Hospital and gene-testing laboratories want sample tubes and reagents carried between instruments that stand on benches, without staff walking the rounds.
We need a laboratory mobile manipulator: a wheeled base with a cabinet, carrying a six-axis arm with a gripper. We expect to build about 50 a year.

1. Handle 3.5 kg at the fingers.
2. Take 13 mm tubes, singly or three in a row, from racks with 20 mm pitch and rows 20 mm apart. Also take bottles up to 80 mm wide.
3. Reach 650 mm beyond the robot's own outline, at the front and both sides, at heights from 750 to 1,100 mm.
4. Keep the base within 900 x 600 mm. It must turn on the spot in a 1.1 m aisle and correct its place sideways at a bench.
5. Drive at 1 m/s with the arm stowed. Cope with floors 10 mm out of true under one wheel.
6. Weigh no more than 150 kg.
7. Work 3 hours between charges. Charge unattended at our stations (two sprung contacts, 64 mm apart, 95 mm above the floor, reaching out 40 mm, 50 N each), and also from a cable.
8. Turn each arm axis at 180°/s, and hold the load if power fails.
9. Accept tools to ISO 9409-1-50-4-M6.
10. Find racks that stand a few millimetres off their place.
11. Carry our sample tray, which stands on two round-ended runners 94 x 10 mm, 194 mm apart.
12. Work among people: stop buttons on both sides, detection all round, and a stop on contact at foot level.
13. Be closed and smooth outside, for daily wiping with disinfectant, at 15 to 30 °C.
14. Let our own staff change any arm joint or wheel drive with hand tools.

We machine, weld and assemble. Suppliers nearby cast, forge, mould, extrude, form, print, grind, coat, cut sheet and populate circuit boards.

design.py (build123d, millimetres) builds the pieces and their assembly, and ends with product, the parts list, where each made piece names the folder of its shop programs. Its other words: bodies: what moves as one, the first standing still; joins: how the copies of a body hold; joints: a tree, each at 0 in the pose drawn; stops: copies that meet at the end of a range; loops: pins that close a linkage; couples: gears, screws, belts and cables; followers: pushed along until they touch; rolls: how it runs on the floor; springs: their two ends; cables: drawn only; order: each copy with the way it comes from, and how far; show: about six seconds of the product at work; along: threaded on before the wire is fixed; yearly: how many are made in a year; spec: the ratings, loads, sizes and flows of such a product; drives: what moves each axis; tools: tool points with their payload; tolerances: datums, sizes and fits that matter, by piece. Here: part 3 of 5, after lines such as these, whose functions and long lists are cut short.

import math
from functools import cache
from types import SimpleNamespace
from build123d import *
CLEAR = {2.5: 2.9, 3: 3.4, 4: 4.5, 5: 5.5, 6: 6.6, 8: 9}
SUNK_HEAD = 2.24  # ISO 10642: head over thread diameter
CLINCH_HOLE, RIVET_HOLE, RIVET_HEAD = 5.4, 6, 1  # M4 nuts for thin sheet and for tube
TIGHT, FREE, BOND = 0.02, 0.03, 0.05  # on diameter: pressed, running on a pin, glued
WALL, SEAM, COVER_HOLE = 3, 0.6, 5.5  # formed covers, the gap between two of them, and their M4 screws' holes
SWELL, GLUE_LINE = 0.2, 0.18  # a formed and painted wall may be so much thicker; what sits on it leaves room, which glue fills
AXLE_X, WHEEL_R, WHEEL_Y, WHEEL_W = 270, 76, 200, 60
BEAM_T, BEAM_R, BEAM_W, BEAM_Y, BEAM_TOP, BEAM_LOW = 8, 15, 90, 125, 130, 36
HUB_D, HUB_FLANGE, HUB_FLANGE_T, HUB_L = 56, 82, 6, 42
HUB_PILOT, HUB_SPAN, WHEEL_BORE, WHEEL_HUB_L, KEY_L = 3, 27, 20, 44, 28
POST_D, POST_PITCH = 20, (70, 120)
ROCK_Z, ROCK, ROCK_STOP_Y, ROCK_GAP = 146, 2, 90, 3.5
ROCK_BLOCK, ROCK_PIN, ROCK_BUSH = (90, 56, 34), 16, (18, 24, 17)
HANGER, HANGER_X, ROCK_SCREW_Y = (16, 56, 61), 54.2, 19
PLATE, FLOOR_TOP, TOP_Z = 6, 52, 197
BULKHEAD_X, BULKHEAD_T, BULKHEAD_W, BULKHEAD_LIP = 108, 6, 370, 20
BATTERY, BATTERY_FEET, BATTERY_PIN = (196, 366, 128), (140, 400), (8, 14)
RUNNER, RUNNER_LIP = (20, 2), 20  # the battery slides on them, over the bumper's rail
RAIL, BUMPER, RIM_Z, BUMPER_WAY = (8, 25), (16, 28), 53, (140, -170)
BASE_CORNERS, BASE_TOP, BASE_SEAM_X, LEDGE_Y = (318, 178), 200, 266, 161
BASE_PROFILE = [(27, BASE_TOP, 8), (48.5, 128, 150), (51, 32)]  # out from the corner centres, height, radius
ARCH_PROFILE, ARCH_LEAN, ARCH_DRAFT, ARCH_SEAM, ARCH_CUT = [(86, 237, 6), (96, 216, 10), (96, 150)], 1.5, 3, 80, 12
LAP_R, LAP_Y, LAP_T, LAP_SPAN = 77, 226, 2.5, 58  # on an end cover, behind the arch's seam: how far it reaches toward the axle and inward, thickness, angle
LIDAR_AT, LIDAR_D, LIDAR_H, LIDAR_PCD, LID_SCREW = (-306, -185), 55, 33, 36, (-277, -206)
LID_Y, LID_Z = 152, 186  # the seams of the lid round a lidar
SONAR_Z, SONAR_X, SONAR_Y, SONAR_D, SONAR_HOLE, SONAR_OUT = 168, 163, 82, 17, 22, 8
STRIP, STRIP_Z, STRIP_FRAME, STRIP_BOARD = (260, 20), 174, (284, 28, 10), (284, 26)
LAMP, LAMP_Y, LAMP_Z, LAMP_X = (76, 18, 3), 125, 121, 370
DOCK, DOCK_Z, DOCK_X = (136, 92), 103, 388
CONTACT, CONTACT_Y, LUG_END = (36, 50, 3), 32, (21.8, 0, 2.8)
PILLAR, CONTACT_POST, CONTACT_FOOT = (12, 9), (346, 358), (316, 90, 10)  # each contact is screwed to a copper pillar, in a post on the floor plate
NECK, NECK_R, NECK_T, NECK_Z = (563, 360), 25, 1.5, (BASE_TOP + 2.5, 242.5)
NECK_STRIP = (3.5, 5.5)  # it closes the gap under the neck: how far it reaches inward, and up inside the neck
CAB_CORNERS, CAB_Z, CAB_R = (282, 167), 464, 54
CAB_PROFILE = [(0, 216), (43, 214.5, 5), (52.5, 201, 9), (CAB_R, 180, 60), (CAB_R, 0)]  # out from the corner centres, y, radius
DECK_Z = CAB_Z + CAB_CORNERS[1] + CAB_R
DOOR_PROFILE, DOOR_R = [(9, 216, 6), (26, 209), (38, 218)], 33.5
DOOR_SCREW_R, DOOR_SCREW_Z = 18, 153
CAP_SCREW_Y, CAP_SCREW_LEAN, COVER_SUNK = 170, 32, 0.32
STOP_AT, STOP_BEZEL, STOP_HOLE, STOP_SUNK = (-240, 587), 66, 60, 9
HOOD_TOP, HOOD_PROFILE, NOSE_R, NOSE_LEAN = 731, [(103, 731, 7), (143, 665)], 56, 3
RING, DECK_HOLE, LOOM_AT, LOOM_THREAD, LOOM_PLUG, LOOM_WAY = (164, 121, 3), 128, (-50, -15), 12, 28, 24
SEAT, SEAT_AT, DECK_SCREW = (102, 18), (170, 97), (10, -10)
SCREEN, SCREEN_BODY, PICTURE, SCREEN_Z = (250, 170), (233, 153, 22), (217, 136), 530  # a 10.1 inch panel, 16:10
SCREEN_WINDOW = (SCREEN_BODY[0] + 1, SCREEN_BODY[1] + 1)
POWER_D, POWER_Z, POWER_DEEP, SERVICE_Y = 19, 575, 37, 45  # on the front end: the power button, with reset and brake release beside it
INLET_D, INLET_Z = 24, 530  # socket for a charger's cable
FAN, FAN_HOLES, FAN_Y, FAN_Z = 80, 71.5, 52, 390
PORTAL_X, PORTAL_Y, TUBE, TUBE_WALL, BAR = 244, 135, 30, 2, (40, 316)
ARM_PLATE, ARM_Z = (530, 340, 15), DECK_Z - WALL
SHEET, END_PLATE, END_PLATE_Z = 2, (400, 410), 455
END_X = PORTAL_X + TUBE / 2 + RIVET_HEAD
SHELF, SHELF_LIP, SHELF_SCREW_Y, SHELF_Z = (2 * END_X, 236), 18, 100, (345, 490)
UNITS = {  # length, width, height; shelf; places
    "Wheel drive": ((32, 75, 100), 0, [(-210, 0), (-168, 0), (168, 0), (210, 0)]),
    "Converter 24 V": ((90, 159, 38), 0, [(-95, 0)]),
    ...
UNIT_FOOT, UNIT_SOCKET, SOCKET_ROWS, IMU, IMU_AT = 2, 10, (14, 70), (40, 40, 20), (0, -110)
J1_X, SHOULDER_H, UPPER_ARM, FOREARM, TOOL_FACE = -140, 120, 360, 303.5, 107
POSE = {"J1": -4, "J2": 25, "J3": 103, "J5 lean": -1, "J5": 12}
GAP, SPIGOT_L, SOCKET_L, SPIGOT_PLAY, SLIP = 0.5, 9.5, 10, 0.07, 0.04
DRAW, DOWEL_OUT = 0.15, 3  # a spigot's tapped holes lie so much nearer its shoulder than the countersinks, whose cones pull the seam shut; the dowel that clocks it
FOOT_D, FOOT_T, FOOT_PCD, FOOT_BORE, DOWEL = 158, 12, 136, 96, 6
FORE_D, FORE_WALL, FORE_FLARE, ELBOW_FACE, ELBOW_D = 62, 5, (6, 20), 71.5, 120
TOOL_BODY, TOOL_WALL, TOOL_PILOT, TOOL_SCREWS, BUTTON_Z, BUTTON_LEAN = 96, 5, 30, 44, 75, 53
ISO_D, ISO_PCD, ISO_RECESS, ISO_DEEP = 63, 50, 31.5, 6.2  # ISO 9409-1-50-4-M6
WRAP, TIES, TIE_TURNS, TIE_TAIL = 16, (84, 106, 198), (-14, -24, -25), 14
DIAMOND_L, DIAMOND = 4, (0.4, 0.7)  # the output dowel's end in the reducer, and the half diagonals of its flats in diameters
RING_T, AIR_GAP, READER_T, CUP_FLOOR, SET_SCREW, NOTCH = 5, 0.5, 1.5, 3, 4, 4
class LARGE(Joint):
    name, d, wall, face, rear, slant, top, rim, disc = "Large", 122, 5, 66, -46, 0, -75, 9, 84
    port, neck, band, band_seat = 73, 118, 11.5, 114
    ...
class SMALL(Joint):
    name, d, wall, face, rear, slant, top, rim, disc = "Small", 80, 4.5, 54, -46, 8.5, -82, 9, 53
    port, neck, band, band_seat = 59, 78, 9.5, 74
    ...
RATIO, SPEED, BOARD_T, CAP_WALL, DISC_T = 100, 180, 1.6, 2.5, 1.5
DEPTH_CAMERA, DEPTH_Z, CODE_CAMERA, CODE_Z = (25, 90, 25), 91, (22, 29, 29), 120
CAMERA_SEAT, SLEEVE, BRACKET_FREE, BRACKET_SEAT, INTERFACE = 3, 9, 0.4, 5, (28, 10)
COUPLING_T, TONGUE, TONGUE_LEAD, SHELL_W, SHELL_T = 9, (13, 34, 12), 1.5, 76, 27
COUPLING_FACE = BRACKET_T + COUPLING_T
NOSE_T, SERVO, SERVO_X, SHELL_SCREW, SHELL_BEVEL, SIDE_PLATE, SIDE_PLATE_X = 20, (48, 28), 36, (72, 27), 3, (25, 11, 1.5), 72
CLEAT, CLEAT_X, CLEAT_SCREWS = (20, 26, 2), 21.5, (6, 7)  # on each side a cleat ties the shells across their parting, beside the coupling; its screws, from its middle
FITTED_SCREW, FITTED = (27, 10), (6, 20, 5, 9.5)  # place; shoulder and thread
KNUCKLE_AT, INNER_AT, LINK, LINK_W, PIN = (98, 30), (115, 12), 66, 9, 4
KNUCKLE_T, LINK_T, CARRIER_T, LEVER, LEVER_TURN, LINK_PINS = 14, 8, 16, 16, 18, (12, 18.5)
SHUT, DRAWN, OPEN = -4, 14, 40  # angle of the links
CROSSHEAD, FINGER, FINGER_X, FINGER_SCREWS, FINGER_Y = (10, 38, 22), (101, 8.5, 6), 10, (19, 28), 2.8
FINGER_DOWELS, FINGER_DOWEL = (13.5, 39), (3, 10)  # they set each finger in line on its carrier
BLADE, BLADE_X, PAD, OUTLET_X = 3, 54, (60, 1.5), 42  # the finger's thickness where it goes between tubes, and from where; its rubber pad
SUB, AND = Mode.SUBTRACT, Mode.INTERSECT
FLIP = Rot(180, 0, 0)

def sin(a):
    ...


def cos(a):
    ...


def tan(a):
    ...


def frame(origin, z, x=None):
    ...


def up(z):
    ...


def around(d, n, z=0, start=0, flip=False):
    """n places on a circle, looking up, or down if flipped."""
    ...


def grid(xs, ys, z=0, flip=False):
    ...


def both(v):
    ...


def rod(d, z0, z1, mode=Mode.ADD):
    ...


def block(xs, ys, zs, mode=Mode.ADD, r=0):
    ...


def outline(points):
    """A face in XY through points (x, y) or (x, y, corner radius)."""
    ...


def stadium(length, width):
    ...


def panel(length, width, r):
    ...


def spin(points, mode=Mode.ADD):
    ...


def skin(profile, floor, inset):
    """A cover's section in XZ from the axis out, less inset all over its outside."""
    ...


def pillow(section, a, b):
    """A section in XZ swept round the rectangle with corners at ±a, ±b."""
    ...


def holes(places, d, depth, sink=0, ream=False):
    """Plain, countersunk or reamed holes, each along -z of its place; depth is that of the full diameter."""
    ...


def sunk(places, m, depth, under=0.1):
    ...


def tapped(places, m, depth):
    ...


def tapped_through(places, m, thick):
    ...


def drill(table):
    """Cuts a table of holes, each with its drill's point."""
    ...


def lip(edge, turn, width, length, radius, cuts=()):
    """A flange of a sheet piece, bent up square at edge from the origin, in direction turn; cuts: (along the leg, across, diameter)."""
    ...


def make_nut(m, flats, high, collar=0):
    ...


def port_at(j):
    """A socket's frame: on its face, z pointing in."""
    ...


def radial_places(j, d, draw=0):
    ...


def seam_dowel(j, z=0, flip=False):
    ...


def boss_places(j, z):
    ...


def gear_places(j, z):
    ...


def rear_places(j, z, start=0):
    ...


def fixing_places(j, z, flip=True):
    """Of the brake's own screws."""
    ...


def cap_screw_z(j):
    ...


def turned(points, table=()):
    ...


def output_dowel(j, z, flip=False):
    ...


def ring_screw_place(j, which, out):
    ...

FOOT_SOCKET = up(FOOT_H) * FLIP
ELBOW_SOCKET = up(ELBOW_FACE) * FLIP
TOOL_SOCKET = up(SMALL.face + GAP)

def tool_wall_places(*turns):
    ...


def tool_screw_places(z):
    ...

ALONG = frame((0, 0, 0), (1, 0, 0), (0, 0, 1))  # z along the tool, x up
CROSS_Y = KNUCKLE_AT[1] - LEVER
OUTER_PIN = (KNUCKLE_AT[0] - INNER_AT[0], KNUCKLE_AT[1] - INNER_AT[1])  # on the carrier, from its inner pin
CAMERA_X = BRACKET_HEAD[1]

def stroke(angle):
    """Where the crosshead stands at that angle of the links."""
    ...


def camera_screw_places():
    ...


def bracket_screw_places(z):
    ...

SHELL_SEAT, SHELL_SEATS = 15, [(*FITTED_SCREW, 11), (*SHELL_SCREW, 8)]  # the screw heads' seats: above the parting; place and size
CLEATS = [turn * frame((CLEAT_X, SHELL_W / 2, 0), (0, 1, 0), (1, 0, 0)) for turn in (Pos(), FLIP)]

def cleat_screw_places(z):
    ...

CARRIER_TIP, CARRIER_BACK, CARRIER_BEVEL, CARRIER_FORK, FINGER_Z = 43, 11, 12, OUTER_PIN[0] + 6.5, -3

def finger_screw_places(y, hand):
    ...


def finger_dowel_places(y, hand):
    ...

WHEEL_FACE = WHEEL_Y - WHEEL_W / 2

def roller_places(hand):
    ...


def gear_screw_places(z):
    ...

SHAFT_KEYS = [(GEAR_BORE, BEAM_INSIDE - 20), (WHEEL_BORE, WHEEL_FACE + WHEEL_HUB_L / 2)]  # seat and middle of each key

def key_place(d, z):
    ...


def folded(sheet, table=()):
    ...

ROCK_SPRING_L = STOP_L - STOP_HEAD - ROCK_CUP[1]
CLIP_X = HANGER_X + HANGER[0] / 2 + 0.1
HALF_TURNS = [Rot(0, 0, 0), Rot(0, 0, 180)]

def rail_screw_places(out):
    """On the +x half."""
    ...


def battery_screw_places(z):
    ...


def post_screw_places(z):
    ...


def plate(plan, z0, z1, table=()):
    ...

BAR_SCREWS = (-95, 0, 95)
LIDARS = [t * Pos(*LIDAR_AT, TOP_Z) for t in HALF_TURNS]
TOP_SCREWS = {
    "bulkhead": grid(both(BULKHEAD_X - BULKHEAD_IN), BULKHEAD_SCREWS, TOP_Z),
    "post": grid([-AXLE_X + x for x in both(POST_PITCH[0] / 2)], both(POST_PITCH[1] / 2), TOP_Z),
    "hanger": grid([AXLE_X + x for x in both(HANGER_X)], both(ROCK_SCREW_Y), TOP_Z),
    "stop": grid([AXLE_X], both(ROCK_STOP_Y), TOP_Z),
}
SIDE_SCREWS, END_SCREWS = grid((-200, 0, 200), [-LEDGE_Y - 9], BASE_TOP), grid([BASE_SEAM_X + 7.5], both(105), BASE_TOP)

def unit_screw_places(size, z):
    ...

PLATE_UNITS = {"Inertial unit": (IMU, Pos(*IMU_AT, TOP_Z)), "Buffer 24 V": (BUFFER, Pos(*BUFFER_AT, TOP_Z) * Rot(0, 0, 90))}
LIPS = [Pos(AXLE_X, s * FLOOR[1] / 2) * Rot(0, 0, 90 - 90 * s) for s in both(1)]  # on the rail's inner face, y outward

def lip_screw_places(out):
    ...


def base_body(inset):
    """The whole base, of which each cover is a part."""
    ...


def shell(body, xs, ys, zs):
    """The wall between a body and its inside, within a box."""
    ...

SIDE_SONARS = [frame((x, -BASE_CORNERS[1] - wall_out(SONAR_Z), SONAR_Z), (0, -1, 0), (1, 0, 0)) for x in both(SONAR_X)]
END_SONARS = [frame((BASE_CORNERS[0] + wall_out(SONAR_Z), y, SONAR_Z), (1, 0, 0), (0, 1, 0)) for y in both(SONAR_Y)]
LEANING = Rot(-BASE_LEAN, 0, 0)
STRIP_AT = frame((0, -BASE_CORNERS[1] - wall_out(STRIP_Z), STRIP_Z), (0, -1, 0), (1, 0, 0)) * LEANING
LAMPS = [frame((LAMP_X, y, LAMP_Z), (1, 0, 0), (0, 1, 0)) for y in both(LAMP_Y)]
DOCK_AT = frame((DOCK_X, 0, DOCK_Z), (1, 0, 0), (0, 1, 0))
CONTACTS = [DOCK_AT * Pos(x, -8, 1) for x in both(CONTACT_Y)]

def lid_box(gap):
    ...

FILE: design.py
@cache
def make_arch_lap():
    """About the wheel's axis, z outward: glued into the end cover's arch, it backs the free edge of the side cover."""
    outer, inner = (skin(ARCH_PROFILE, ARCH_PROFILE[-1][1], WALL + GLUE_LINE + t) for t in (0, LAP_T))
    with BuildPart() as lap:
        revolve(outer, Axis.Z, LAP_SPAN)
        revolve(inner, Axis.Z, 360, mode=SUB)
        rod(2 * LAP_R, LAP_Y, ARCH_PROFILE[0][1], SUB)
        block(both(2 * LAP_R), both(2 * LAP_R), (LAP_Y, ARCH_PROFILE[0][1]), AND)
    return lap.part


ARCH_LAPS = [turn * Pos(s * AXLE_X, -ARCH_PROFILE[0][1], WHEEL_R) * Rot(90 - ARCH_LEAN, 0, 0) * up(-ARCH_PROFILE[0][1]) * Rot(0, 0, start)  # the two of the +x end
             for turn, s, start in zip(HALF_TURNS, (1, -1), (ARCH_DRAFT, 180 - ARCH_DRAFT - LAP_SPAN))]


def off_wall(at, gap=GLUE_LINE):
    """Takes the end wall of the base, and all behind it, off a piece that stands there."""
    add(at.inverse() * Pos(BASE_CORNERS[0], -250) * Solid.extrude(skin(BASE_PROFILE, BASE_PROFILE[-1][1], -gap), (0, 500, 0)), mode=SUB)


@cache
def make_sonar_bezel():
    with BuildPart() as bezel:
        spin([(0, SONAR_OUT), (25, SONAR_OUT, -1.5), (30, -8), (0, -8)])
        with Locations(LEANING):
            rod(60, 0.1 + SWELL, -20, SUB)
            rod(SONAR_HOLE - 0.4, 0.1 + SWELL, -WALL)
        rod(SONAR_D - 3 + 0.3, -12, SONAR_OUT, SUB)
        rod(SONAR_D + 0.4, SONAR_OUT - 2, SONAR_OUT, SUB)
    return bezel.part


@cache
def make_sonar():
    return turned([(0, SONAR_OUT - 0.5), (12, SONAR_OUT - 0.5), (12, SONAR_OUT + 0.5), (SONAR_D, SONAR_OUT + 0.5, 0.5), (SONAR_D, SONAR_OUT - 2), (SONAR_D - 3, SONAR_OUT - 2), (SONAR_D - 3, -10), (0, -10)])


@cache
def make_strip_lens():
    return plate(stadium(*STRIP), 0, WALL)


STRIP_SCREWS, STRIP_PLUG = grid(both(STRIP[0] / 2 + 6), [0]), 120


@cache
def make_strip_frame():
    with BuildPart() as trough:
        block(both(STRIP_FRAME[0] / 2), both(STRIP_FRAME[1] / 2), (0, -STRIP_FRAME[2]), r=5)
        extrude(stadium(STRIP[0] - 3, STRIP[1] - 2), -STRIP_FRAME[2], mode=SUB)
        with Locations(*STRIP_SCREWS):
            rod(2.3, -1, -STRIP_FRAME[2], SUB)
    return trough.part


@cache
def make_strip_board():
    with BuildPart() as board:
        with BuildSketch():
            Rectangle(*STRIP_BOARD)
            with Locations(*STRIP_SCREWS):
                Circle(1.6, mode=SUB)
        extrude(amount=BOARD_T)
    return board.part


@cache
def make_tapping_screw():
    return turned([(0, 2.4), (5.5, 2.4, -1.2), (5.5, 0), (2.9, 0), (2.9, -7.2), (0.6, -9.5), (0, -9.5)])


@cache
def make_lamp_pod():
    with BuildPart() as pod:
        extrude(stadium(LAMP[0] + 8, LAMP[1] + 8), -12)
        off_wall(LAMPS[0])
        rod(6, 0, -12, SUB)
    return pod.part


@cache
def make_lamp():
    with BuildPart() as lamp:
        extrude(stadium(*LAMP[:2]), LAMP[2])
        fillet(lamp.faces().sort_by(Axis.Z)[-1].edges(), 2)
    return lamp.part


def make_dock():
    with BuildPart() as dock:
        block(both(DOCK[0] / 2), both(DOCK[1] / 2), (0, -32), r=14)
        fillet(dock.faces().sort_by(Axis.Z)[-1].edges(), 4)
        block(both(DOCK[0] / 2 - 4), both(DOCK[1] / 2 - 4), (-6, -32), SUB, r=10)
        with Locations(*[DOCK_AT.inverse() * p for p in CONTACTS]):
            rod(PILLAR[0] + 10, -5, -30)
            block(both(CONTACT[0] / 2 + 1), both(CONTACT[1] / 2 + 1), (0, -CONTACT[2] - 0.5), SUB, r=4)
            rod(PILLAR[0] + 3, 0, -32, SUB)
        off_wall(DOCK_AT, SWELL)
    return dock.part


def contact_plan():
    return panel(*CONTACT[:2], 3)


def contact_holes():
    return sunk([up(0)], 4, CONTACT[2] + 1, under=0)


@cache
def make_contact():
    return plate(contact_plan(), -CONTACT[2], 0, contact_holes())


PILLAR_STEP, PILLAR_END = (x - CONTACTS[0].position.X for x in (CONTACT_POST[1], CONTACT_POST[0] - 1.5))


def pillar_outline():
    """From the contact's face."""
    return [(0, -CONTACT[2]), (PILLAR[0], -CONTACT[2], 0.3), (PILLAR[0], PILLAR_STEP), (PILLAR[1], PILLAR_STEP), (PILLAR[1], PILLAR_END, 0.3), (0, PILLAR_END)]


def pillar_holes():
    return tapped([up(-CONTACT[2]), up(PILLAR_END) * FLIP], 4, 11)


@cache
def make_contact_pillar():
    return turned(pillar_outline(), pillar_holes())


def make_contact_post():
    """Takes the dock's push to the floor plate."""
    (back, face), (heel, width, t), top = CONTACT_POST, CONTACT_FOOT, CONTACTS[0].position.Z + 10
    with BuildPart() as post:
        block((heel, face), both(width / 2), (FLOOR_TOP, FLOOR_TOP + t))
        block(CONTACT_POST, both(width / 2), (FLOOR_TOP, top))
        for y in (2 - width / 2, 0, width / 2 - 2):
            extrude(Plane.XZ.offset(y) * outline([(heel, FLOOR_TOP + t), (back, FLOOR_TOP + t), (back, top)]), 2, both=True)
        with Locations(*CONTACTS):
            rod(PILLAR[1] + 0.3, PILLAR_STEP, PILLAR_END, SUB)
        with Locations(*post_screw_places(FLOOR_TOP)):
            rod(CLEAR[6], 0, t, SUB)
    return post.part


@cache
def make_lidar():
    with BuildPart() as lidar:
        spin([(0, 0), (LIDAR_D, 0), (LIDAR_D, 9, 1.5), (50, 9), (49, 20), (46.5, 21), (45, LIDAR_H, -4), (0, LIDAR_H)])
        with Locations(*around(LIDAR_PCD, 2)):
            rod(4, 0, 7, SUB)
    return lidar.part


@cache
def make_lidar_lid():
    """It lifts off over the lidar, past the neck."""
    with BuildPart() as lid:
        shell(base_body, *lid_box(SEAM / 2))
        block(both(NECK[0] / 2 + 0.3), both(NECK[1] / 2 + 0.3), (LID_Z, BASE_TOP + 1), SUB, r=NECK_R + 0.3)
        with Locations(LIDARS[1]):
            rod(LIDAR_D + 1, -1, WALL + 1, SUB)
        with Locations(HALF_TURNS[1] * Pos(*LID_SCREW, BASE_TOP)):
            spin([(0, 0), (6.9, 0), (CLEAR[3], (CLEAR[3] - 6.9) / 2), (CLEAR[3], -WALL), (0, -WALL)], SUB)
    return lid.part


NECK_SCREW_Z = sum(NECK_Z) / 2


def neck_sheet():
    """x across the robot, y up, z from the end face toward the middle."""
    high, flat = NECK_Z[1] - NECK_Z[0], NECK[1] / 2 - NECK_R
    with BuildSketch() as end:
        Rectangle(2 * flat, high)
        with GridLocations(2 * PORTAL_Y, 0, 2, 1):
            Circle(CLEAR[4] / 2, mode=SUB)
    return end.sketch, NECK_T, [lip(flat, turn, high, NECK[0] / 2 - NECK_R - SEAM / 2, NECK_R - NECK_T) for turn in (0, 180)]


@cache
def make_neck():
    return folded(neck_sheet())


def splice_plan():
    return panel(60, NECK_Z[1] - NECK_Z[0] - 2 * NECK_STRIP[1] - 1, 3)


@cache
def make_neck_splice():
    return plate(splice_plan(), 0, NECK_T)


def make_neck_strip():
    """Extruded straight, and bent round inside the neck's lower edge; its foot lies on the base covers."""
    (wide, high), x, y, seat = NECK_STRIP, NECK[0] / 2, NECK[1] / 2, NECK_T + BOND / 2
    with BuildPart() as strip:
        block(both(x), both(y), (BASE_TOP, NECK_Z[0]), r=NECK_R)
        block(both(x - seat), both(y - seat), (NECK_Z[0] - 1, NECK_Z[0] + high), r=NECK_R - NECK_T)
        block(both(x - wide), both(y - wide), (BASE_TOP - 1, NECK_Z[0] + high + 1), SUB, r=NECK_R - wide)
    return strip.part


# ================================================================ cabinet frame
PORTAL_Z = (TOP_Z + PLATE, ARM_Z - ARM_PLATE[2] - PLATE)
END_PLATE_AT = frame((END_X, 0, END_PLATE_Z), (1, 0, 0), (0, 1, 0))
END_PLATE_SCREWS = (375, 450, 570)  # heights on the posts
BRACKET_FOOT = END_X + SHEET - CAB_CORNERS[0]  # from a corner's centre to the end plate
CORNERS = [Pos(CAB_CORNERS[0], 0, CAB_Z + CAB_CORNERS[1]), Pos(CAB_CORNERS[0], 0, CAB_Z - CAB_CORNERS[1]) * FLIP]
SILL_EAR = (192, 259)  # y and z of its screws


def on_end(y, z, out=0):
    return frame((END_X + out, y, z), (1, 0, 0))


def bracket_screws(*sides):
    return [frame((BRACKET_FOOT + 4, side * CAP_SCREW_Y + y, 12), (1, 0, 0)) for side in sides for y in both(15)]


def rivet_places():
    return [frame((TUBE / 2, 0, z), (1, 0, 0)) for z in (NECK_SCREW_Z, *END_PLATE_SCREWS)]


def portal_post_holes():
    return holes(rivet_places(), RIVET_HOLE, TUBE_WALL + 1)


@cache
def make_portal_post():
    with BuildPart() as post:
        block(both(TUBE / 2), both(TUBE / 2), PORTAL_Z, r=2 * TUBE_WALL)
        block(both(TUBE / 2 - TUBE_WALL), both(TUBE / 2 - TUBE_WALL), PORTAL_Z, SUB, r=TUBE_WALL)
        drill(portal_post_holes())
    return post.part


def bar_plan(foot):
    with BuildSketch() as plan:
        RectangleRounded(*BAR, 3)
        with GridLocations(0, 2 * PORTAL_Y, 1, 2):  # vents of the posts
            Circle(4, mode=SUB)
        if foot:
            with Locations(*grid([0], BAR_SCREWS)):
                Circle(CLEAR[6] / 2, mode=SUB)
    return plan.sketch


def head_bar_holes():
    return tapped_through(grid([0], BAR_SCREWS, PLATE), 6, PLATE)


@cache
def make_foot_bar():
    return plate(bar_plan(True), 0, PLATE)


@cache
def make_head_bar():
    return plate(bar_plan(False), 0, PLATE, head_bar_holes())


FANS = [Pos(x, FAN_Z - END_PLATE_Z) for x in both(FAN_Y)]
SHELF_SCREWS = [(y, z - 2 * SHEET - SHELF_LIP / 2) for z in SHELF_Z for y in both(SHELF_SCREW_Y)]
POST_SCREWS = [(y, z) for y in both(PORTAL_Y) for z in END_PLATE_SCREWS]


def fan_screw_places(z):
    return grid([-FAN_HOLES / 2], [-FAN_HOLES / 2], z) + grid([FAN_HOLES / 2], [FAN_HOLES / 2], z)


def grille():
    """Slots over a fan, too narrow for a finger."""
    return [Pos(0, y) * stadium(2 * math.sqrt((FAN / 2 - 2) ** 2 - y ** 2), 6) for y in range(-27, 28, 9)]

def plate_nut_places(front):
    """On an end plate's inner face: for the cover brackets and sills, and at the front for the fans."""
    lugs = [c * p for c, sides in zip(CORNERS, ((-1, 1) if front else (-1, 0, 1), (-1, 1))) for p in bracket_screws(*sides)] + [on_end(y, SILL_EAR[1]) for y in both(SILL_EAR[0])]
    places = [END_PLATE_AT.inverse() * p for p in lugs] + [f * p for f in FANS * front for p in fan_screw_places(0)]
    return [Pos(p.position.X, p.position.Y) * FLIP for p in places]


def end_plate_plan():
    """x across the robot, y up."""
    with BuildSketch() as plan:
        RectangleRounded(*END_PLATE, 4)
        with Locations(*FANS):
            add(grille(), mode=SUB)
        with Locations((0, 550 - END_PLATE_Z)):
            RectangleRounded(220, 100, 15, mode=SUB)
        with Locations(*[(y, z - END_PLATE_Z) for y, z in SHELF_SCREWS + POST_SCREWS]):
            Circle(CLEAR[4] / 2, mode=SUB)
        with Locations(*[p * FLIP for p in plate_nut_places(False) + plate_nut_places(True)[-2 * len(FANS):]]):
            Circle(CLINCH_HOLE / 2, mode=SUB)
    return plan.sketch


@cache
def make_end_plate():
    return plate(end_plate_plan(), 0, SHEET)


def unit_places(name):
    size, shelf, spots = UNITS[name]
    return [Pos(x, y, SHELF_Z[shelf]) for x, y in spots]


def shelf_screw_places(shelf, z):
    return [at * p for name, (size, on, _) in UNITS.items() if on == shelf for at in unit_places(name) for p in unit_screw_places(size, z)]


def shelf_nut_places(shelf):
    lips = [t * on_end(y, z, -SHEET) for t in HALF_TURNS for y, z in SHELF_SCREWS[2 * shelf:2 * shelf + 2]]
    return [p * FLIP for p in shelf_screw_places(shelf, -SHEET) + lips]


def shelf_sheet(shelf):
    """Upside down: the top face is z = 0."""
    x, y, cuts = SHELF[0] / 2 - 2 * SHEET, SHELF[1] / 2 - 2 * SHEET, [(SHELF_LIP / 2, across, CLINCH_HOLE) for across in both(SHELF_SCREW_Y)]
    with BuildSketch() as tray:
        Rectangle(2 * x, 2 * y)
        with Locations(*[(p.position.X, -p.position.Y) for p in shelf_screw_places(shelf, 0)]):
            Circle(CLINCH_HOLE / 2, mode=SUB)
    return tray.sketch, SHEET, [lip(x, a, 2 * y - 6, SHELF_LIP, SHEET, cuts) for a in (0, 180)] + [lip(y, a, 2 * x - 6, SHELF_LIP, SHEET) for a in both(90)]


def make_shelf(shelf):
    return folded(shelf_sheet(shelf))


def unit_sockets(size, side):
    n = int(size[0] / UNIT_SOCKET) - 1
    return [Pos((k - (n - 1) / 2) * UNIT_SOCKET, side * size[1] / 2, z) for z in SOCKET_ROWS if z < size[2] for k in range(n)]


@cache
def make_unit(size):
    """A bought controller or converter: a ribbed case on two feet, with its sockets along both narrow sides."""
    length, width, high = size
    with BuildPart() as unit:
        block(both(length / 2), both(width / 2), (0, high), r=3)
        block(both(8), both(width / 2 + 12), (0, UNIT_FOOT), r=3)
        with GridLocations(10, 0, int(length / 10) - 1, 1):
            block(both(2), both(width / 2 - 8), (high - 3, high), SUB)
        with Locations(*unit_sockets(size, -1), *unit_sockets(size, 1)):
            block(both(UNIT_SOCKET / 2 - 1), both(2), both(5))
        with Locations(*unit_screw_places(size, 0)):
            rod(CLEAR[4], 0, UNIT_FOOT, SUB)
    return unit.part


@cache
def make_fan():
    with BuildPart() as fan:
        block(both(FAN / 2), both(FAN / 2), (0, 25), r=4)
        rod(FAN - 4, 0, 25, SUB)
        rod(30, 0, 22)
        with PolarLocations(0, 4, 45):
            block((0, FAN / 2), both(1.5), (0, 2))
        with PolarLocations(25, 7), Locations(up(13) * Rot(40, 0, 0)):
            Box(23, 20, 1)
        with GridLocations(FAN_HOLES, FAN_HOLES, 2, 2):
            rod(CLEAR[4], 0, 25, SUB)
    return fan.part


@cache
def make_fan_guard():
    with BuildSketch() as plan:
        RectangleRounded(FAN, FAN, 4)
        add(grille(), mode=SUB)
        with GridLocations(FAN_HOLES, FAN_HOLES, 2, 2):
            Circle(CLEAR[4] / 2, mode=SUB)
    return plate(plan.sketch, 0, 1)


J1_AT, LOOM_SOCKET = Pos(J1_X, 0, ARM_Z), Pos(*LOOM_AT, HOOD_TOP + SWELL / 2)
SEATS = [Pos(SEAT_AT[0], y, DECK_Z) for y in both(SEAT_AT[1])]
SEAT_SCREWS = grid((0, *both(SEAT[0] / 2 - 10)), [0], 1.5 - WALL)
BLOCK_SCREWS = grid(both(14), [-ARM_PLATE[1] / 2 + 10], ARM_Z - ARM_PLATE[2] - 4, flip=True)


def arm_plate_plan():
    with BuildSketch() as plan:
        RectangleRounded(*ARM_PLATE[:2], 10)
        with Locations((J1_X, 0)):
            Circle(30, mode=SUB)
        with Locations(LOOM_AT):
            Circle(LOOM_WAY / 2, mode=SUB)
        with Locations((125, 0)):
            RectangleRounded(170, 130, 20, mode=SUB)
    return plan.sketch


def arm_plate_holes():
    t = ARM_PLATE[2]
    return (sunk(grid(both(PORTAL_X), BAR_SCREWS, ARM_Z), 6, t + 1, under=1) + tapped_through([J1_AT * p for p in around(FOOT_PCD, 4, 0, 45)], 8, t)
            + holes([J1_AT * p for p in around(FOOT_PCD, 2)], DOWEL - TIGHT, t + 2, ream=True) + tapped([s * p * up(-1.5) for s in SEATS for p in SEAT_SCREWS], 3, 8)
            + tapped([Pos(*DECK_SCREW, ARM_Z)] + [turn * p * up(-4) for turn in HALF_TURNS for p in BLOCK_SCREWS], 4, 10))


def make_arm_plate():
    return plate(arm_plate_plan(), ARM_Z - ARM_PLATE[2], ARM_Z, arm_plate_holes())


# ================================================================ cabinet covers
SIDE = frame((0, 0, CAB_Z), (0, -1, 0), (1, 0, 0))  # the near side: x along, y up, z outward
DOOR_SLOPE = math.degrees(math.atan2(DOOR_PROFILE[0][1] - DOOR_PROFILE[1][1], DOOR_PROFILE[1][0] - DOOR_PROFILE[0][0]))
DOOR_SCREW_Y = DOOR_PROFILE[0][1] - (DOOR_SCREW_R - DOOR_PROFILE[0][0]) * tan(DOOR_SLOPE)
DOOR_SCREWS = [Rot(0, 0, turn) * Pos(edge + DOOR_SCREW_R, along, DOOR_SCREW_Y) * Rot(0, DOOR_SLOPE, 0)
               for turn, edge, along in [(a, CAB_CORNERS[0], y) for a in (0, 180) for y in both(DOOR_SCREW_Z)] + [(a, CAB_CORNERS[1], 0) for a in (90, -90)]]
STOP_IN_DOOR = Pos(STOP_AT[0], STOP_AT[1] - CAB_Z, DOOR_PROFILE[0][1])
SCREEN_AT = frame((CAB_CORNERS[0] + CAB_R, 0, SCREEN_Z), (1, 0, 0), (0, 1, 0))
POWER_AT = frame((-CAB_CORNERS[0] - CAB_R, 0, POWER_Z), (-1, 0, 0), (0, 1, 0))
SERVICE_BUTTONS, INLET_AT = [POWER_AT * Pos(x, 0) for x in both(SERVICE_Y)], up(INLET_Z - POWER_Z) * POWER_AT
FRONT_HOLES = [(at, POWER_D + 0.2) for at in (POWER_AT, *SERVICE_BUTTONS)] + [(INLET_AT, INLET_D + 0.3)]


def cap_screw_place(y, r=CAB_R):
    """From a corner's centre."""
    return Pos(0, y) * Rot(0, CAP_SCREW_LEAN, 0) * up(r)


def cap_screws(front, r=CAB_R):
    top = [CORNERS[0] * cap_screw_place(y, r) for y in (both(CAP_SCREW_Y) if front else (-CAP_SCREW_Y, 0, CAP_SCREW_Y))]
    return [HALF_TURNS[front] * p for p in top + [CORNERS[1] * cap_screw_place(y, r) for y in both(CAP_SCREW_Y)]]


@cache
def cabinet_body(inset):
    """The whole cabinet with the arm's pedestal, of which each cover is a part."""
    hood, axis = skin(HOOD_PROFILE, HOOD_PROFILE[-1][1], inset), HOOD_TOP - NOSE_R
    upper = (hood & Plane.XZ * outline([(-1, axis), (200, axis), (200, HOOD_TOP + 1), (-1, HOOD_TOP + 1)])).face()
    hinge = Axis((-CAB_CORNERS[0], 0, axis), (0, -1, 0))
    with BuildPart() as body:
        add([t * SIDE * pillow(skin(CAB_PROFILE, 0, inset), *CAB_CORNERS) for t in HALF_TURNS])
        add(Pos(J1_X, 0) * Rot(0, 0, -90) * Solid.revolve(hood, 180, Axis.Z))
        for half in [Pos(-CAB_CORNERS[0], 0) * Rot(0, 0, a) for a in both(90)]:
            add(Solid.extrude(half * hood, (CAB_CORNERS[0] + J1_X, 0, 0)))
            add(Solid.revolve(half * upper, 90 + NOSE_LEAN, hinge))
            add(Solid.extrude((half * upper).rotate(hinge, 90 + NOSE_LEAN), Vector(sin(NOSE_LEAN), 0, -cos(NOSE_LEAN)) * 70))
    return body.part


def door_plan(r):
    return panel(2 * (CAB_CORNERS[0] + r), 2 * (CAB_CORNERS[1] + r), r)


def cut_doorways():
    for turn in HALF_TURNS:
        extrude(turn * SIDE * up(200) * door_plan(DOOR_R + SEAM), 30, mode=SUB)


DOOR_TOP = CAB_Z + CAB_CORNERS[1] + DOOR_R + SEAM
WIDE, HIGH = both(230), (230, HOOD_TOP + 1)
FRONT_CAP_BOX, REAR_CAP_BOX = ((-350, -CAB_CORNERS[0]), WIDE, HIGH), ((CAB_CORNERS[0] + SEAM / 2, 350), WIDE, HIGH)
FRONT_DECK_BOX = ((GLUE_LINE - CAB_CORNERS[0], J1_X - SEAM / 2), WIDE, (DOOR_TOP, HIGH[1]))  # formed apart from the front cap and cemented to it
REAR_DECK_BOX = ((J1_X + SEAM / 2, CAB_CORNERS[0] - SEAM / 2), WIDE, (DOOR_TOP, HIGH[1]))


def cover_holes(places):
    return holes(places, COVER_HOLE, WALL + 1, sink=round(SUNK_HEAD * 4 + 2 * COVER_SUNK, 1))


def cap_holes(front):
    return cover_holes(cap_screws(front))


def make_front_cap():
    with BuildPart() as cap:
        shell(cabinet_body, *FRONT_CAP_BOX)
        cut_doorways()
        for at, d in FRONT_HOLES:
            with Locations(at):
                rod(d, 1, -WALL - 1, SUB)
        drill(cap_holes(True))
    return cap.part


def make_rear_cap():
    with BuildPart() as cap:
        shell(cabinet_body, *REAR_CAP_BOX)
        cut_doorways()
        with Locations(SCREEN_AT):
            block(both(SCREEN_WINDOW[0] / 2), both(SCREEN_WINDOW[1] / 2), (1, -WALL - 1), SUB, r=6)
        drill(cap_holes(False))
    return cap.part


def make_front_deck():
    with BuildPart() as deck:
        shell(cabinet_body, *FRONT_DECK_BOX)
        with Locations((J1_X, 0)):
            rod(DECK_HOLE, DECK_Z, HIGH[1], SUB)
    return deck.part


def rear_deck_holes():
    return cover_holes([Pos(*DECK_SCREW, DECK_Z)]) + holes([Pos(*LOOM_AT, HOOD_TOP)], LOOM_THREAD + 0.5, WALL + 1)


def make_rear_deck():
    with BuildPart() as deck:
        shell(cabinet_body, *REAR_DECK_BOX)
        with Locations((J1_X, 0)):
            rod(DECK_HOLE, DECK_Z, HIGH[1], SUB)
        for at in SEATS:
            extrude(at * stadium(SEAT[0] - 4, SEAT[1] - 4), WALL + 1, both=True, mode=SUB)
        drill(rear_deck_holes())
    return deck.part


@cache
def door_body(inset):
    """The flat panel with its sunk border."""
    section = skin(DOOR_PROFILE, 200, inset)
    top = DOOR_PROFILE[0][1] - inset
    with BuildPart() as body:
        add(pillow(section, *CAB_CORNERS))
        block(both(CAB_CORNERS[0]), both(CAB_CORNERS[1]), (top, top + 10), SUB)
    return body.part


def door_holes():
    return cover_holes(DOOR_SCREWS)


@cache
def make_door():
    with BuildPart() as door:
        shell(door_body, both(330), both(220), (200, 220))
        extrude(up(200) * door_plan(DOOR_R), 20, mode=AND)
        with Locations(STOP_IN_DOOR):
            rod(STOP_HOLE, 1, -WALL - 1, SUB)
        drill(door_holes())
    return door.part


def insert_boss(at):
    """Under a cover at that place: a boss for an M4 heat-set insert, still without its hole."""
    with Locations(at):
        rod(12, -WALL, -WALL - 12)


def insert_holes(places):
    with Locations(*places):
        rod(5, -WALL + 1, -WALL - 9, SUB)


@cache
def make_cover_bracket(side):
    """From a corner's centre: a lug for the cap's screw and, at either side, a boss for the door's."""
    y, door = side * CAP_SCREW_Y, CORNERS[0].inverse() * (SIDE * DOOR_SCREWS[1] if side < 0 else HALF_TURNS[1] * SIDE * DOOR_SCREWS[2])
    z = door.position.Z
    with BuildPart() as bracket:
        block((BRACKET_FOOT, BRACKET_FOOT + 4), (y - 21, y + 21), (0, 27))
        with BuildSketch(Plane.XZ.offset(-y)):
            add(outline([(BRACKET_FOOT, 0), (16, 24), (40, 44), (22, 54), (6, 34), (BRACKET_FOOT, 27)]))
            Circle(CAB_R - WALL, mode=AND)
        extrude(amount=6, both=True)
        if side:
            block((BRACKET_FOOT, BRACKET_FOOT + 4), (y, side * 200), (z - 7, 5))
            block((BRACKET_FOOT, DOOR_SCREW_R + 1), (side * 194, side * 202), (z - 7, z + 7))
            insert_boss(door)
        insert_holes([cap_screw_place(y)] + [door] * abs(side))
        with Locations(*bracket_screws(side)):
            rod(CLEAR[4], 0, -4, SUB)
    return bracket.part


@cache
def make_door_block():
    at, under = SIDE * DOOR_SCREWS[4], ARM_Z - ARM_PLATE[2]
    with BuildPart() as piece:
        block(both(21), (-190, -ARM_PLATE[1] / 2 + 18), (under - 4, under), r=4)
        extrude(Plane.YZ * outline([(-202, at.position.Z - 10), (-192, at.position.Z - 10), (-160, under - 2), (-190, under - 2), (-202, at.position.Z + 4)]), 6, both=True)
        insert_boss(at)
        insert_holes([at])
        with Locations(*BLOCK_SCREWS):
            rod(CLEAR[4], 0, -4, SUB)
    return piece.part


@cache
def make_sill():
    at, (y, z), low = SIDE * DOOR_SCREWS[5], SILL_EAR, CAB_Z - CAB_CORNERS[1] - CAB_R + 2
    with BuildPart() as sill:
        shell(cabinet_body, both(CAB_CORNERS[0] - SEAM), (-230, -NECK[1] / 2 - 1), (230, 2 * CAB_Z - DOOR_TOP))
        block(both(6), (-201, -191), (low + 0.5, at.position.Z + 9))
        insert_boss(at)
        insert_holes([at])
        for side in both(1):
            block((side * (END_X + SHEET), side * (END_X + SHEET + 4)), (-y - 7, -y + 7), (low + 0.5, z + 7))
            with Locations(frame((side * (END_X + SHEET), -y, z), (side, 0, 0))):
                rod(CLEAR[4], 0, 4, SUB)
    return sill.part


@cache
def make_stop_bezel():
    return turned([(22.3, -STOP_SUNK), (44, -STOP_SUNK), (STOP_HOLE - 4, 1), (STOP_BEZEL, 1, 0.4), (STOP_BEZEL, GLUE_LINE), (STOP_HOLE - 0.4, GLUE_LINE), (STOP_HOLE - 0.4, -WALL), (46, -STOP_SUNK - 2), (22.3, -STOP_SUNK - 2)])


@cache
def make_stop_body():
    return turned([(0, 5), (18.3, 5), (18.3, 17), (38, 17, -2), (38, 0), (22, 0), (22, -13), (0, -13)])


@cache
def make_stop_head():
    return turned([(0, 10), (18, 10), (18, 23), (40, 23, -1.5), (40, 37, -4), (0, 38)])


@cache
def make_stop_contacts():
    with BuildPart() as contacts:
        block(both(14.5), both(14.5), (-13, -19), r=2)
        with GridLocations(10, 0, 2, 1):
            block(both(4.85), both(19), (-19, -47))
    return contacts.part


def make_power_button():
    with BuildPart() as body:
        spin([(0, -3.1), (14.7, -3.1), (14.7, 2), (22, 2, 0.8), (22, 0), (POWER_D, 0), (POWER_D, -16), (POWER_D - 2, -16), (POWER_D - 2, -30), (0, -30)])
        with GridLocations(4.75, 0, 3, 1):
            block(both(0.25), both(1.4), (-30, -POWER_DEEP))
    return body.part


def make_power_nut():
    with BuildPart() as nut:
        add(up(-5) * make_nut(POWER_D + 0.08, 22, 3))
    return nut.part


@cache
def make_pedestal_ring():
    outer, inner, high = RING
    with BuildPart() as ring:
        spin([(inner, -WALL + 0.5), (DECK_HOLE - 0.6, -WALL + 0.5), (DECK_HOLE - 0.6, GLUE_LINE), (outer, GLUE_LINE), (outer, 1.2), (inner, high)])
        block((SEAM / 2, outer), both(outer), both(10), AND)
    return ring.part


@cache
def make_tray_seat():
    with BuildPart() as seat:
        extrude(stadium(*SEAT), 1)
        extrude(stadium(SEAT[0] - 4.5, SEAT[1] - 4.5), -WALL)
        extrude(up(1) * stadium(SEAT[0] - 7.5, SEAT[1] - 7.5), 0.5 - WALL, mode=SUB)
        with Locations(*SEAT_SCREWS):
            rod(CLEAR[3], 0, -2, SUB)
    return seat.part


def make_screen():
    with BuildPart() as screen:
        block(both(SCREEN[0] / 2), both(SCREEN[1] / 2), (GLUE_LINE, 2), r=8)
        block(both(SCREEN_BODY[0] / 2), both(SCREEN_BODY[1] / 2), (GLUE_LINE, -SCREEN_BODY[2]), r=6)
        block(both(PICTURE[0] / 2), both(PICTURE[1] / 2), (1.5, 2), SUB)
    return screen.part


def make_loom_plug():
    """Moulded on the loom, and screwed onto its socket."""
    return turned([(LOOM_THREAD, 2.3), (14.5, 2.3), (14.5, 9, 0.5), (12.5, 9), (9, LOOM_PLUG), (0, LOOM_PLUG), (0, 8), (LOOM_THREAD, 8)])


# ================================================================ where each copy lies
def within(frames, *places):
    return [f * p for f in frames for p in places]


def pointing(angle):
    return Vector(cos(angle), 0, sin(angle))


ARM = Pos(J1_X, 0, ARM_Z + SHOULDER_H) * Rot(0, 0, POSE["J1"])
UPPER_WAY, FORE_WAY, ACROSS = pointing(POSE["J2"]), pointing(POSE["J2"] + POSE["J3"]), Vector(0, 1, 0)
SHOULDER = ACROSS * (LARGE.port + GAP + LARGE.face)
ELBOW = SHOULDER + UPPER_WAY * UPPER_ARM
FORE_ROOT = ELBOW - ACROSS * (LARGE.face + GAP + ELBOW_FACE)
WRIST, WRIST_STEP = FORE_ROOT + FORE_WAY * FOREARM, SMALL.port + GAP + SMALL.face
FORE = ARM * frame(FORE_ROOT, ACROSS, FORE_WAY)
MODULES = [ARM * frame((0, 0, 0), (0, 0, -1), ACROSS), ARM * frame(SHOULDER, -ACROSS, UPPER_WAY), ARM * frame(ELBOW, -ACROSS, -UPPER_WAY),
           ARM * frame(WRIST, ACROSS, -FORE_WAY), ARM * frame(WRIST + ACROSS * WRIST_STEP, pointing(90 + POSE["J5 lean"]), -ACROSS)]
MODULES.append(MODULES[4] * frame((0, 0, WRIST_STEP), (sin(POSE["J5"]), -cos(POSE["J5"]), 0), (0, 0, -1)))
SIZES = [LARGE] * 3 + [SMALL] * 3
PORTS = [m * port_at(j) for m, j in zip(MODULES, SIZES)]
FLANGE = MODULES[5] * Rot(0, 0, 180)
DRIVEN = [J1_AT * FOOT_SOCKET, PORTS[0], FORE * ELBOW_SOCKET, PORTS[4], PORTS[5], FLANGE * TOOL_SOCKET]  # the socket that each output goes into
OUTPUTS = [s * up(-j.face - GAP) for s, j in zip(DRIVEN, SIZES)]
SOCKETS = {LARGE: [DRIVEN[0], *PORTS[:3], DRIVEN[2]], SMALL: [*PORTS[3:], DRIVEN[5]]}
TOOL = FLANGE * frame((0, 0, TOOL_FACE), (1, 0, 0), (0, 0, 1))
HANDS = [TOOL, TOOL * FLIP]
KNUCKLES = within(HANDS, Pos(*KNUCKLE_AT) * Rot(0, 0, DRAWN))
INNER_LINKS = within(HANDS, Pos(*INNER_AT) * Rot(0, 0, DRAWN))
CARRIERS = within(INNER_LINKS, Pos(LINK, 0) * Rot(0, 0, -DRAWN))
CROSS_AT = TOOL * Pos(stroke(DRAWN), 0)
WHEELS = [frame((sx * AXLE_X, 0, WHEEL_R), (0, sy, 0), (-sx, 0, 0)) for sx, sy in ((-1, -1), (1, 1), (-1, 1), (1, -1))]  # two of each hand: the lowest rollers' axles lie on a ring round the middle, so it can turn
BEAMS = [Pos(x, 0, BEAM_TOP) * FLIP for x in both(AXLE_X)]
ROCKER = Pos(AXLE_X, 0, ROCK_Z)
ENDS = [frame((0, 0, 0), (s, 0, 0)) for s in (1, -1)]
POSTS = within(HALF_TURNS, *grid([PORTAL_X], both(PORTAL_Y)))
STOPS = within(HALF_TURNS, SIDE * STOP_IN_DOOR)
SONARS = within(HALF_TURNS, *SIDE_SONARS, *END_SONARS)
STRIPS = within(HALF_TURNS, STRIP_AT * up(-WALL))
END_PLATES = within(HALF_TURNS, END_PLATE_AT)
HERE = Pos()


def module_places(j):
    """By what they move with: the housing, the rotor or the output; the output's encoder ring is clocked by the housing."""
    fixed = {
        "housing": [HERE], "casing": [HERE], "reducer case": [up(j.seat) * Rot(0, 0, 180 / j.gear_n)], "stator": [HERE], "brake": [HERE], "encoder cup": [HERE], "encoder reader": [HERE], "cap": [HERE],
        "wave washer": [up(j.casing_z)], "bearing outer": [up(j.bearing_z)], "steady outer": [up(j.steady_z)], "seal": [up(j.seal_z)],
        "drive board": [up(j.board_z) * FLIP], "cap disc": [up(j.top + DISC_T) * FLIP],
        "reducer screw": gear_places(j, j.seat + j.gear_flange), "brake screw": fixing_places(j, j.brake_z), "cup screw": rear_places(j, j.cup_z), "standoff": rear_places(j, j.cup_z, 60),
        "board screw": rear_places(j, j.board_z - BOARD_T, 60), "cap screw": boss_places(j, cap_screw_z(j))}
    rotor = {"reducer input": [up(j.seat)], "rotor shaft": [HERE], "rotor": [HERE], "brake disc": [HERE], "motor ring": [HERE], "bearing inner": [up(j.bearing_z)],
             "shaft screw": around(j.input_pcd, 6, j.input_z - 4, flip=True), "motor ring screw": [ring_screw_place(j, "motor", SET_SCREW - 0.02)]}
    output = {"reducer output": [up(j.seat)], "output flange": [HERE], "cable tube": [HERE], "tube bush": [up(j.out_floor), up(j.steady_z) * FLIP], "steady inner": [up(j.steady_z)],
              "output dowel": output_dowel(j, j.out_z - DIAMOND_L), "output screw": around(j.out_pcd, j.out_n, j.out_floor)}
    return {"housing": fixed, "rotor": rotor, "output": output, "output ring": {"output ring": [HERE], "output ring screw": [ring_screw_place(j, "output", SET_SCREW - 0.02)]}}


AT = {}
for size, span in ((LARGE, slice(0, 3)), (SMALL, slice(3, 6))):
    for moving, table in module_places(size).items():
        AT |= {f"{size.name} {part}": within((OUTPUTS if moving == "output" else MODULES)[span], *places) for part, places in table.items()}
    AT[f"{size.name} band"] = within(SOCKETS[size], up(0.2))
    AT[f"{size.name} link screw"] = within(SOCKETS[size], *radial_places(size, size.band_seat - 0.6 + 2 * DRAW, DRAW))
    AT[f"{size.name} link dowel"] = within(SOCKETS[size], *seam_dowel(size, -DOWEL_OUT))
AT |= {
    "Foot": [J1_AT], "Foot screw": within([J1_AT], *around(FOOT_PCD, 4, FOOT_T, 45)), "Foot dowel": within([J1_AT], *around(FOOT_PCD, 2, -10)),
    "Upper arm": [MODULES[1] * frame((UPPER_ARM / 2, 0, 0), (1, 0, 0), (0, 0, 1))], "Forearm": [FORE],
    "Cable tie": [FORE * frame((x, 0, 0), (1, 0, 0), (0, -sin(a), -cos(a))) for x, a in zip(TIES, TIE_TURNS)],
    "Light ring": [MODULES[5] * up(SMALL.top) * FLIP], "Tool housing": [FLANGE], "Tool flange": [FLANGE],
    "Flange screw": within([FLANGE], *tool_screw_places(TOOL_BODY - TOOL_WALL)), "Wrist button": within([FLANGE], *tool_wall_places(*both(BUTTON_LEAN))),
    "Tool socket": within([FLANGE], *tool_wall_places(120)), "Tool interface": [FLANGE], "Bracket sleeve": within([TOOL * ALONG], *around(ISO_PCD, 4, 0, 45)),
    "Camera bracket": [TOOL], "Depth camera": [TOOL], "Code camera": [TOOL], "Ring light": [TOOL * Pos(CAMERA_X + CODE_CAMERA[0], 0, CODE_Z) * ALONG],
    "Camera screw": within([TOOL], *camera_screw_places()), "Coupling": [TOOL * ALONG], "Coupling screw": within([TOOL * ALONG], *around(ISO_PCD, 4, COUPLING_FACE - 0.1, 45)),
    "Tool dowel": within([TOOL * ALONG], *around(ISO_PCD, 1, -5)), "Bracket dowel": within([TOOL * ALONG], *around(ISO_PCD, 1, 3, 180)), "Bracket screw": within([TOOL * ALONG], *bracket_screw_places(BRACKET_SEAT)),
    "Gripper shell": HANDS, **{name: within(HANDS, Pos(x, -y, -SHELL_SEAT) * FLIP) for name, (x, y) in (("Fitted screw", FITTED_SCREW), ("Shell screw", SHELL_SCREW))},
    "Side plate": within(HANDS, frame((SIDE_PLATE_X, SHELL_W / 2 - SIDE_PLATE[2], 0), (0, 1, 0), (1, 0, 0))),
    "Cleat": within([TOOL], *CLEATS), "Cleat screw": within(within([TOOL], *CLEATS), *cleat_screw_places(CLEAT[2])),
    "Gripper outlet": [TOOL * Pos(OUTLET_X, 0, SHELL_T)], "Gripper plug": [TOOL * Pos(OUTLET_X, 0, -SHELL_T) * FLIP],
    "Gripper servo": [TOOL], "Gripper servo rod": [CROSS_AT], "Crosshead": [CROSS_AT], "Crosshead pin": within([CROSS_AT], *grid([0], both(CROSS_Y), -11)),
    "Knuckle": KNUCKLES, "Outer link": KNUCKLES, "Link pin": within(KNUCKLES, *grid(LINK_PINS, [0], -7)), "Knuckle pin": within([TOOL], *grid([KNUCKLE_AT[0]], both(KNUCKLE_AT[1]), -16)),
    "Inner link": INNER_LINKS, "Nose pin": within(INNER_LINKS, up(-27.5)), "Carrier pin": within(CARRIERS, up(-16)), "Outer pin": within(CARRIERS, Pos(*OUTER_PIN, -8)),
    "Left carrier": CARRIERS[:1], "Right carrier": CARRIERS[1:], **{name: [c * up(hand * FINGER_Z) for c, hand in zip(CARRIERS, (1, -1))] for name in ("Finger", "Finger pad")},
    "Finger screw": [c * p for c, hand in zip(CARRIERS, (1, -1)) for p in finger_screw_places(CARRIER_BACK, hand)],
    "Finger dowel": [c * p for c, hand in zip(CARRIERS, (1, -1)) for p in finger_dowel_places(FINGER_Y + FINGER_DOWEL[1] / 2, hand)],

    "Right-hand wheel": WHEELS[:2], "Left-hand wheel": WHEELS[2:], "Roller": within(WHEELS[:2], *roller_places(-1)) + within(WHEELS[2:], *roller_places(1)),
    "Wheel motor": WHEELS, "Wheel gear output": WHEELS, "Hub housing": WHEELS, "Hub pilot": WHEELS, "Wheel shaft": WHEELS,
    "Hub bearing inner": within(WHEELS, up(BEAM_Y + HUB_PILOT), up(BEAM_Y + HUB_SPAN)), "Hub bearing outer": within(WHEELS, up(BEAM_Y + HUB_PILOT), up(BEAM_Y + HUB_SPAN)),
    "Key": within(WHEELS, *[key_place(*seat) for seat in SHAFT_KEYS]), "Hub screw": within(WHEELS, *gear_screw_places(BEAM_Y + HUB_FLANGE_T)),
    "Wheel washer": within(WHEELS, up(WHEEL_FACE + WHEEL_HUB_L)), "Wheel screw": within(WHEELS, up(WHEEL_FACE + WHEEL_HUB_L + 2)),
    "Axle beam": BEAMS, "Axle post": within(TOP_SCREWS["post"], up(-PLATE)), **{name: within(TOP_SCREWS["stop"], up(-PLATE)) for name in ("Rocker stop", "Rocker cup")},
    "Rocker spring": within(TOP_SCREWS["stop"], up(-PLATE - ROCK_SPRING_L)), "Stop screw": within(TOP_SCREWS["stop"], up(-0.1)),
    "Beam screw": [beam * Pos(x, y, BEAM_T) for beam, half in zip(BEAMS, (POST_PITCH[1] / 2, ROCK_SCREW_Y)) for x in both(POST_PITCH[0] / 2) for y in both(half)],
    "Rocker block": [ROCKER], "Rocker pin": [ROCKER * ENDS[0]], "Rocker bush": within([ROCKER * e for e in ENDS], up(ROCK_BLOCK[0] / 2)),

    "Circlip": within([ROCKER * e for e in ENDS], up(CLIP_X + 0.05)), "Hanger": within([ROCKER], *grid(both(HANGER_X), [0])),
    "Floor plate": [HERE], "Cable bush": within(HALF_TURNS, Pos(*BUMPER_WAY, FLOOR_TOP)), "Bulkhead": within(HALF_TURNS, frame((BULKHEAD_X, 0, FLOOR_TOP), (-1, 0, 0), (0, 0, 1))), "Top plate": [HERE],
    "Top screw": within(TOP_SCREWS["post"] + TOP_SCREWS["hanger"], up(-0.1)), "Bulkhead screw": within(TOP_SCREWS["bulkhead"], up(-0.1)),
    "Battery runner": [Pos(x, 0, FLOOR_TOP) * Rot(0, 0, 90) for x in both(BATTERY_FEET[0] / 2)], "Battery": [up(FLOOR_TOP + RUNNER[1])], "Battery screw": battery_screw_places(FLOOR_TOP + RUNNER[1] + 3),
    "Bumper rail": HALF_TURNS, "Bumper": HALF_TURNS, "Rail screw": within(HALF_TURNS, *rail_screw_places(RAIL[0] - 0.14)),
    "Arch lip": within(HALF_TURNS, *LIPS), "Lip screw": within(within(HALF_TURNS, *LIPS), *lip_screw_places(RAIL[0] - 0.14)), "Arch lap": within(HALF_TURNS, *ARCH_LAPS),
    "Side cover": HALF_TURNS, "Rear base cover": HALF_TURNS[:1], "Front base cover": HALF_TURNS[1:], "Cover screw": within(within(HALF_TURNS, *SIDE_SCREWS, *END_SCREWS), up(SWELL)),
    "Sonar bezel": SONARS, "Sonar": SONARS, "Strip lens": STRIPS, "Strip frame": STRIPS, "Strip board": within(STRIPS, up(-STRIP_FRAME[2] - BOARD_T)),
    "Strip screw": within(STRIPS, *[p * up(-STRIP_FRAME[2] - BOARD_T) * FLIP for p in STRIP_SCREWS]), "Lamp pod": within(HALF_TURNS, *LAMPS), "Lamp": within(HALF_TURNS, *LAMPS),
    "Charge block": [HALF_TURNS[1] * DOCK_AT], "Charge contact": within(HALF_TURNS[1:], *CONTACTS), "Contact screw": within(HALF_TURNS[1:], *CONTACTS),
    "Contact pillar": within(HALF_TURNS[1:], *CONTACTS), "Contact post": HALF_TURNS[1:],
    **{name: within(HALF_TURNS[1:], *post_screw_places(FLOOR_TOP + CONTACT_FOOT[2] + above)) for name, above in (("Post washer", 0), ("Post screw", 1.6))},
    **{name: within(HALF_TURNS[1:], *[p * up(PILLAR_END - behind) * FLIP * Rot(0, 0, -90) for p in CONTACTS])
       for name, behind in (("Contact lug", 0), ("Lug sleeve", 0), ("Lug washer", 1), ("Lug screw", 2))},
    "Lidar": LIDARS, "Lidar screw": within(LIDARS, *around(LIDAR_PCD, 2, -PLATE, flip=True)), "Lidar lid": HALF_TURNS[::-1],
    "Lid screw": within(HALF_TURNS, Pos(*LID_SCREW, BASE_TOP - 0.1)), **{name: [at] for name, (_, at) in PLATE_UNITS.items()},

    "Portal post": POSTS, "Foot bar": within(HALF_TURNS, Pos(PORTAL_X, 0, TOP_Z)), "Head bar": within(HALF_TURNS, Pos(PORTAL_X, 0, PORTAL_Z[1])),
    "Portal screw": grid(both(PORTAL_X), BAR_SCREWS, PORTAL_Z[0]), "Arm plate": [HERE], "Arm plate screw": grid(both(PORTAL_X), BAR_SCREWS, ARM_Z - 1),
    "End plate": END_PLATES, **{name: within(HALF_TURNS, *[on_end(y, z, SHEET) for y, z in spots]) for name, spots in (("End plate screw", POST_SCREWS), ("Shelf screw", SHELF_SCREWS))},
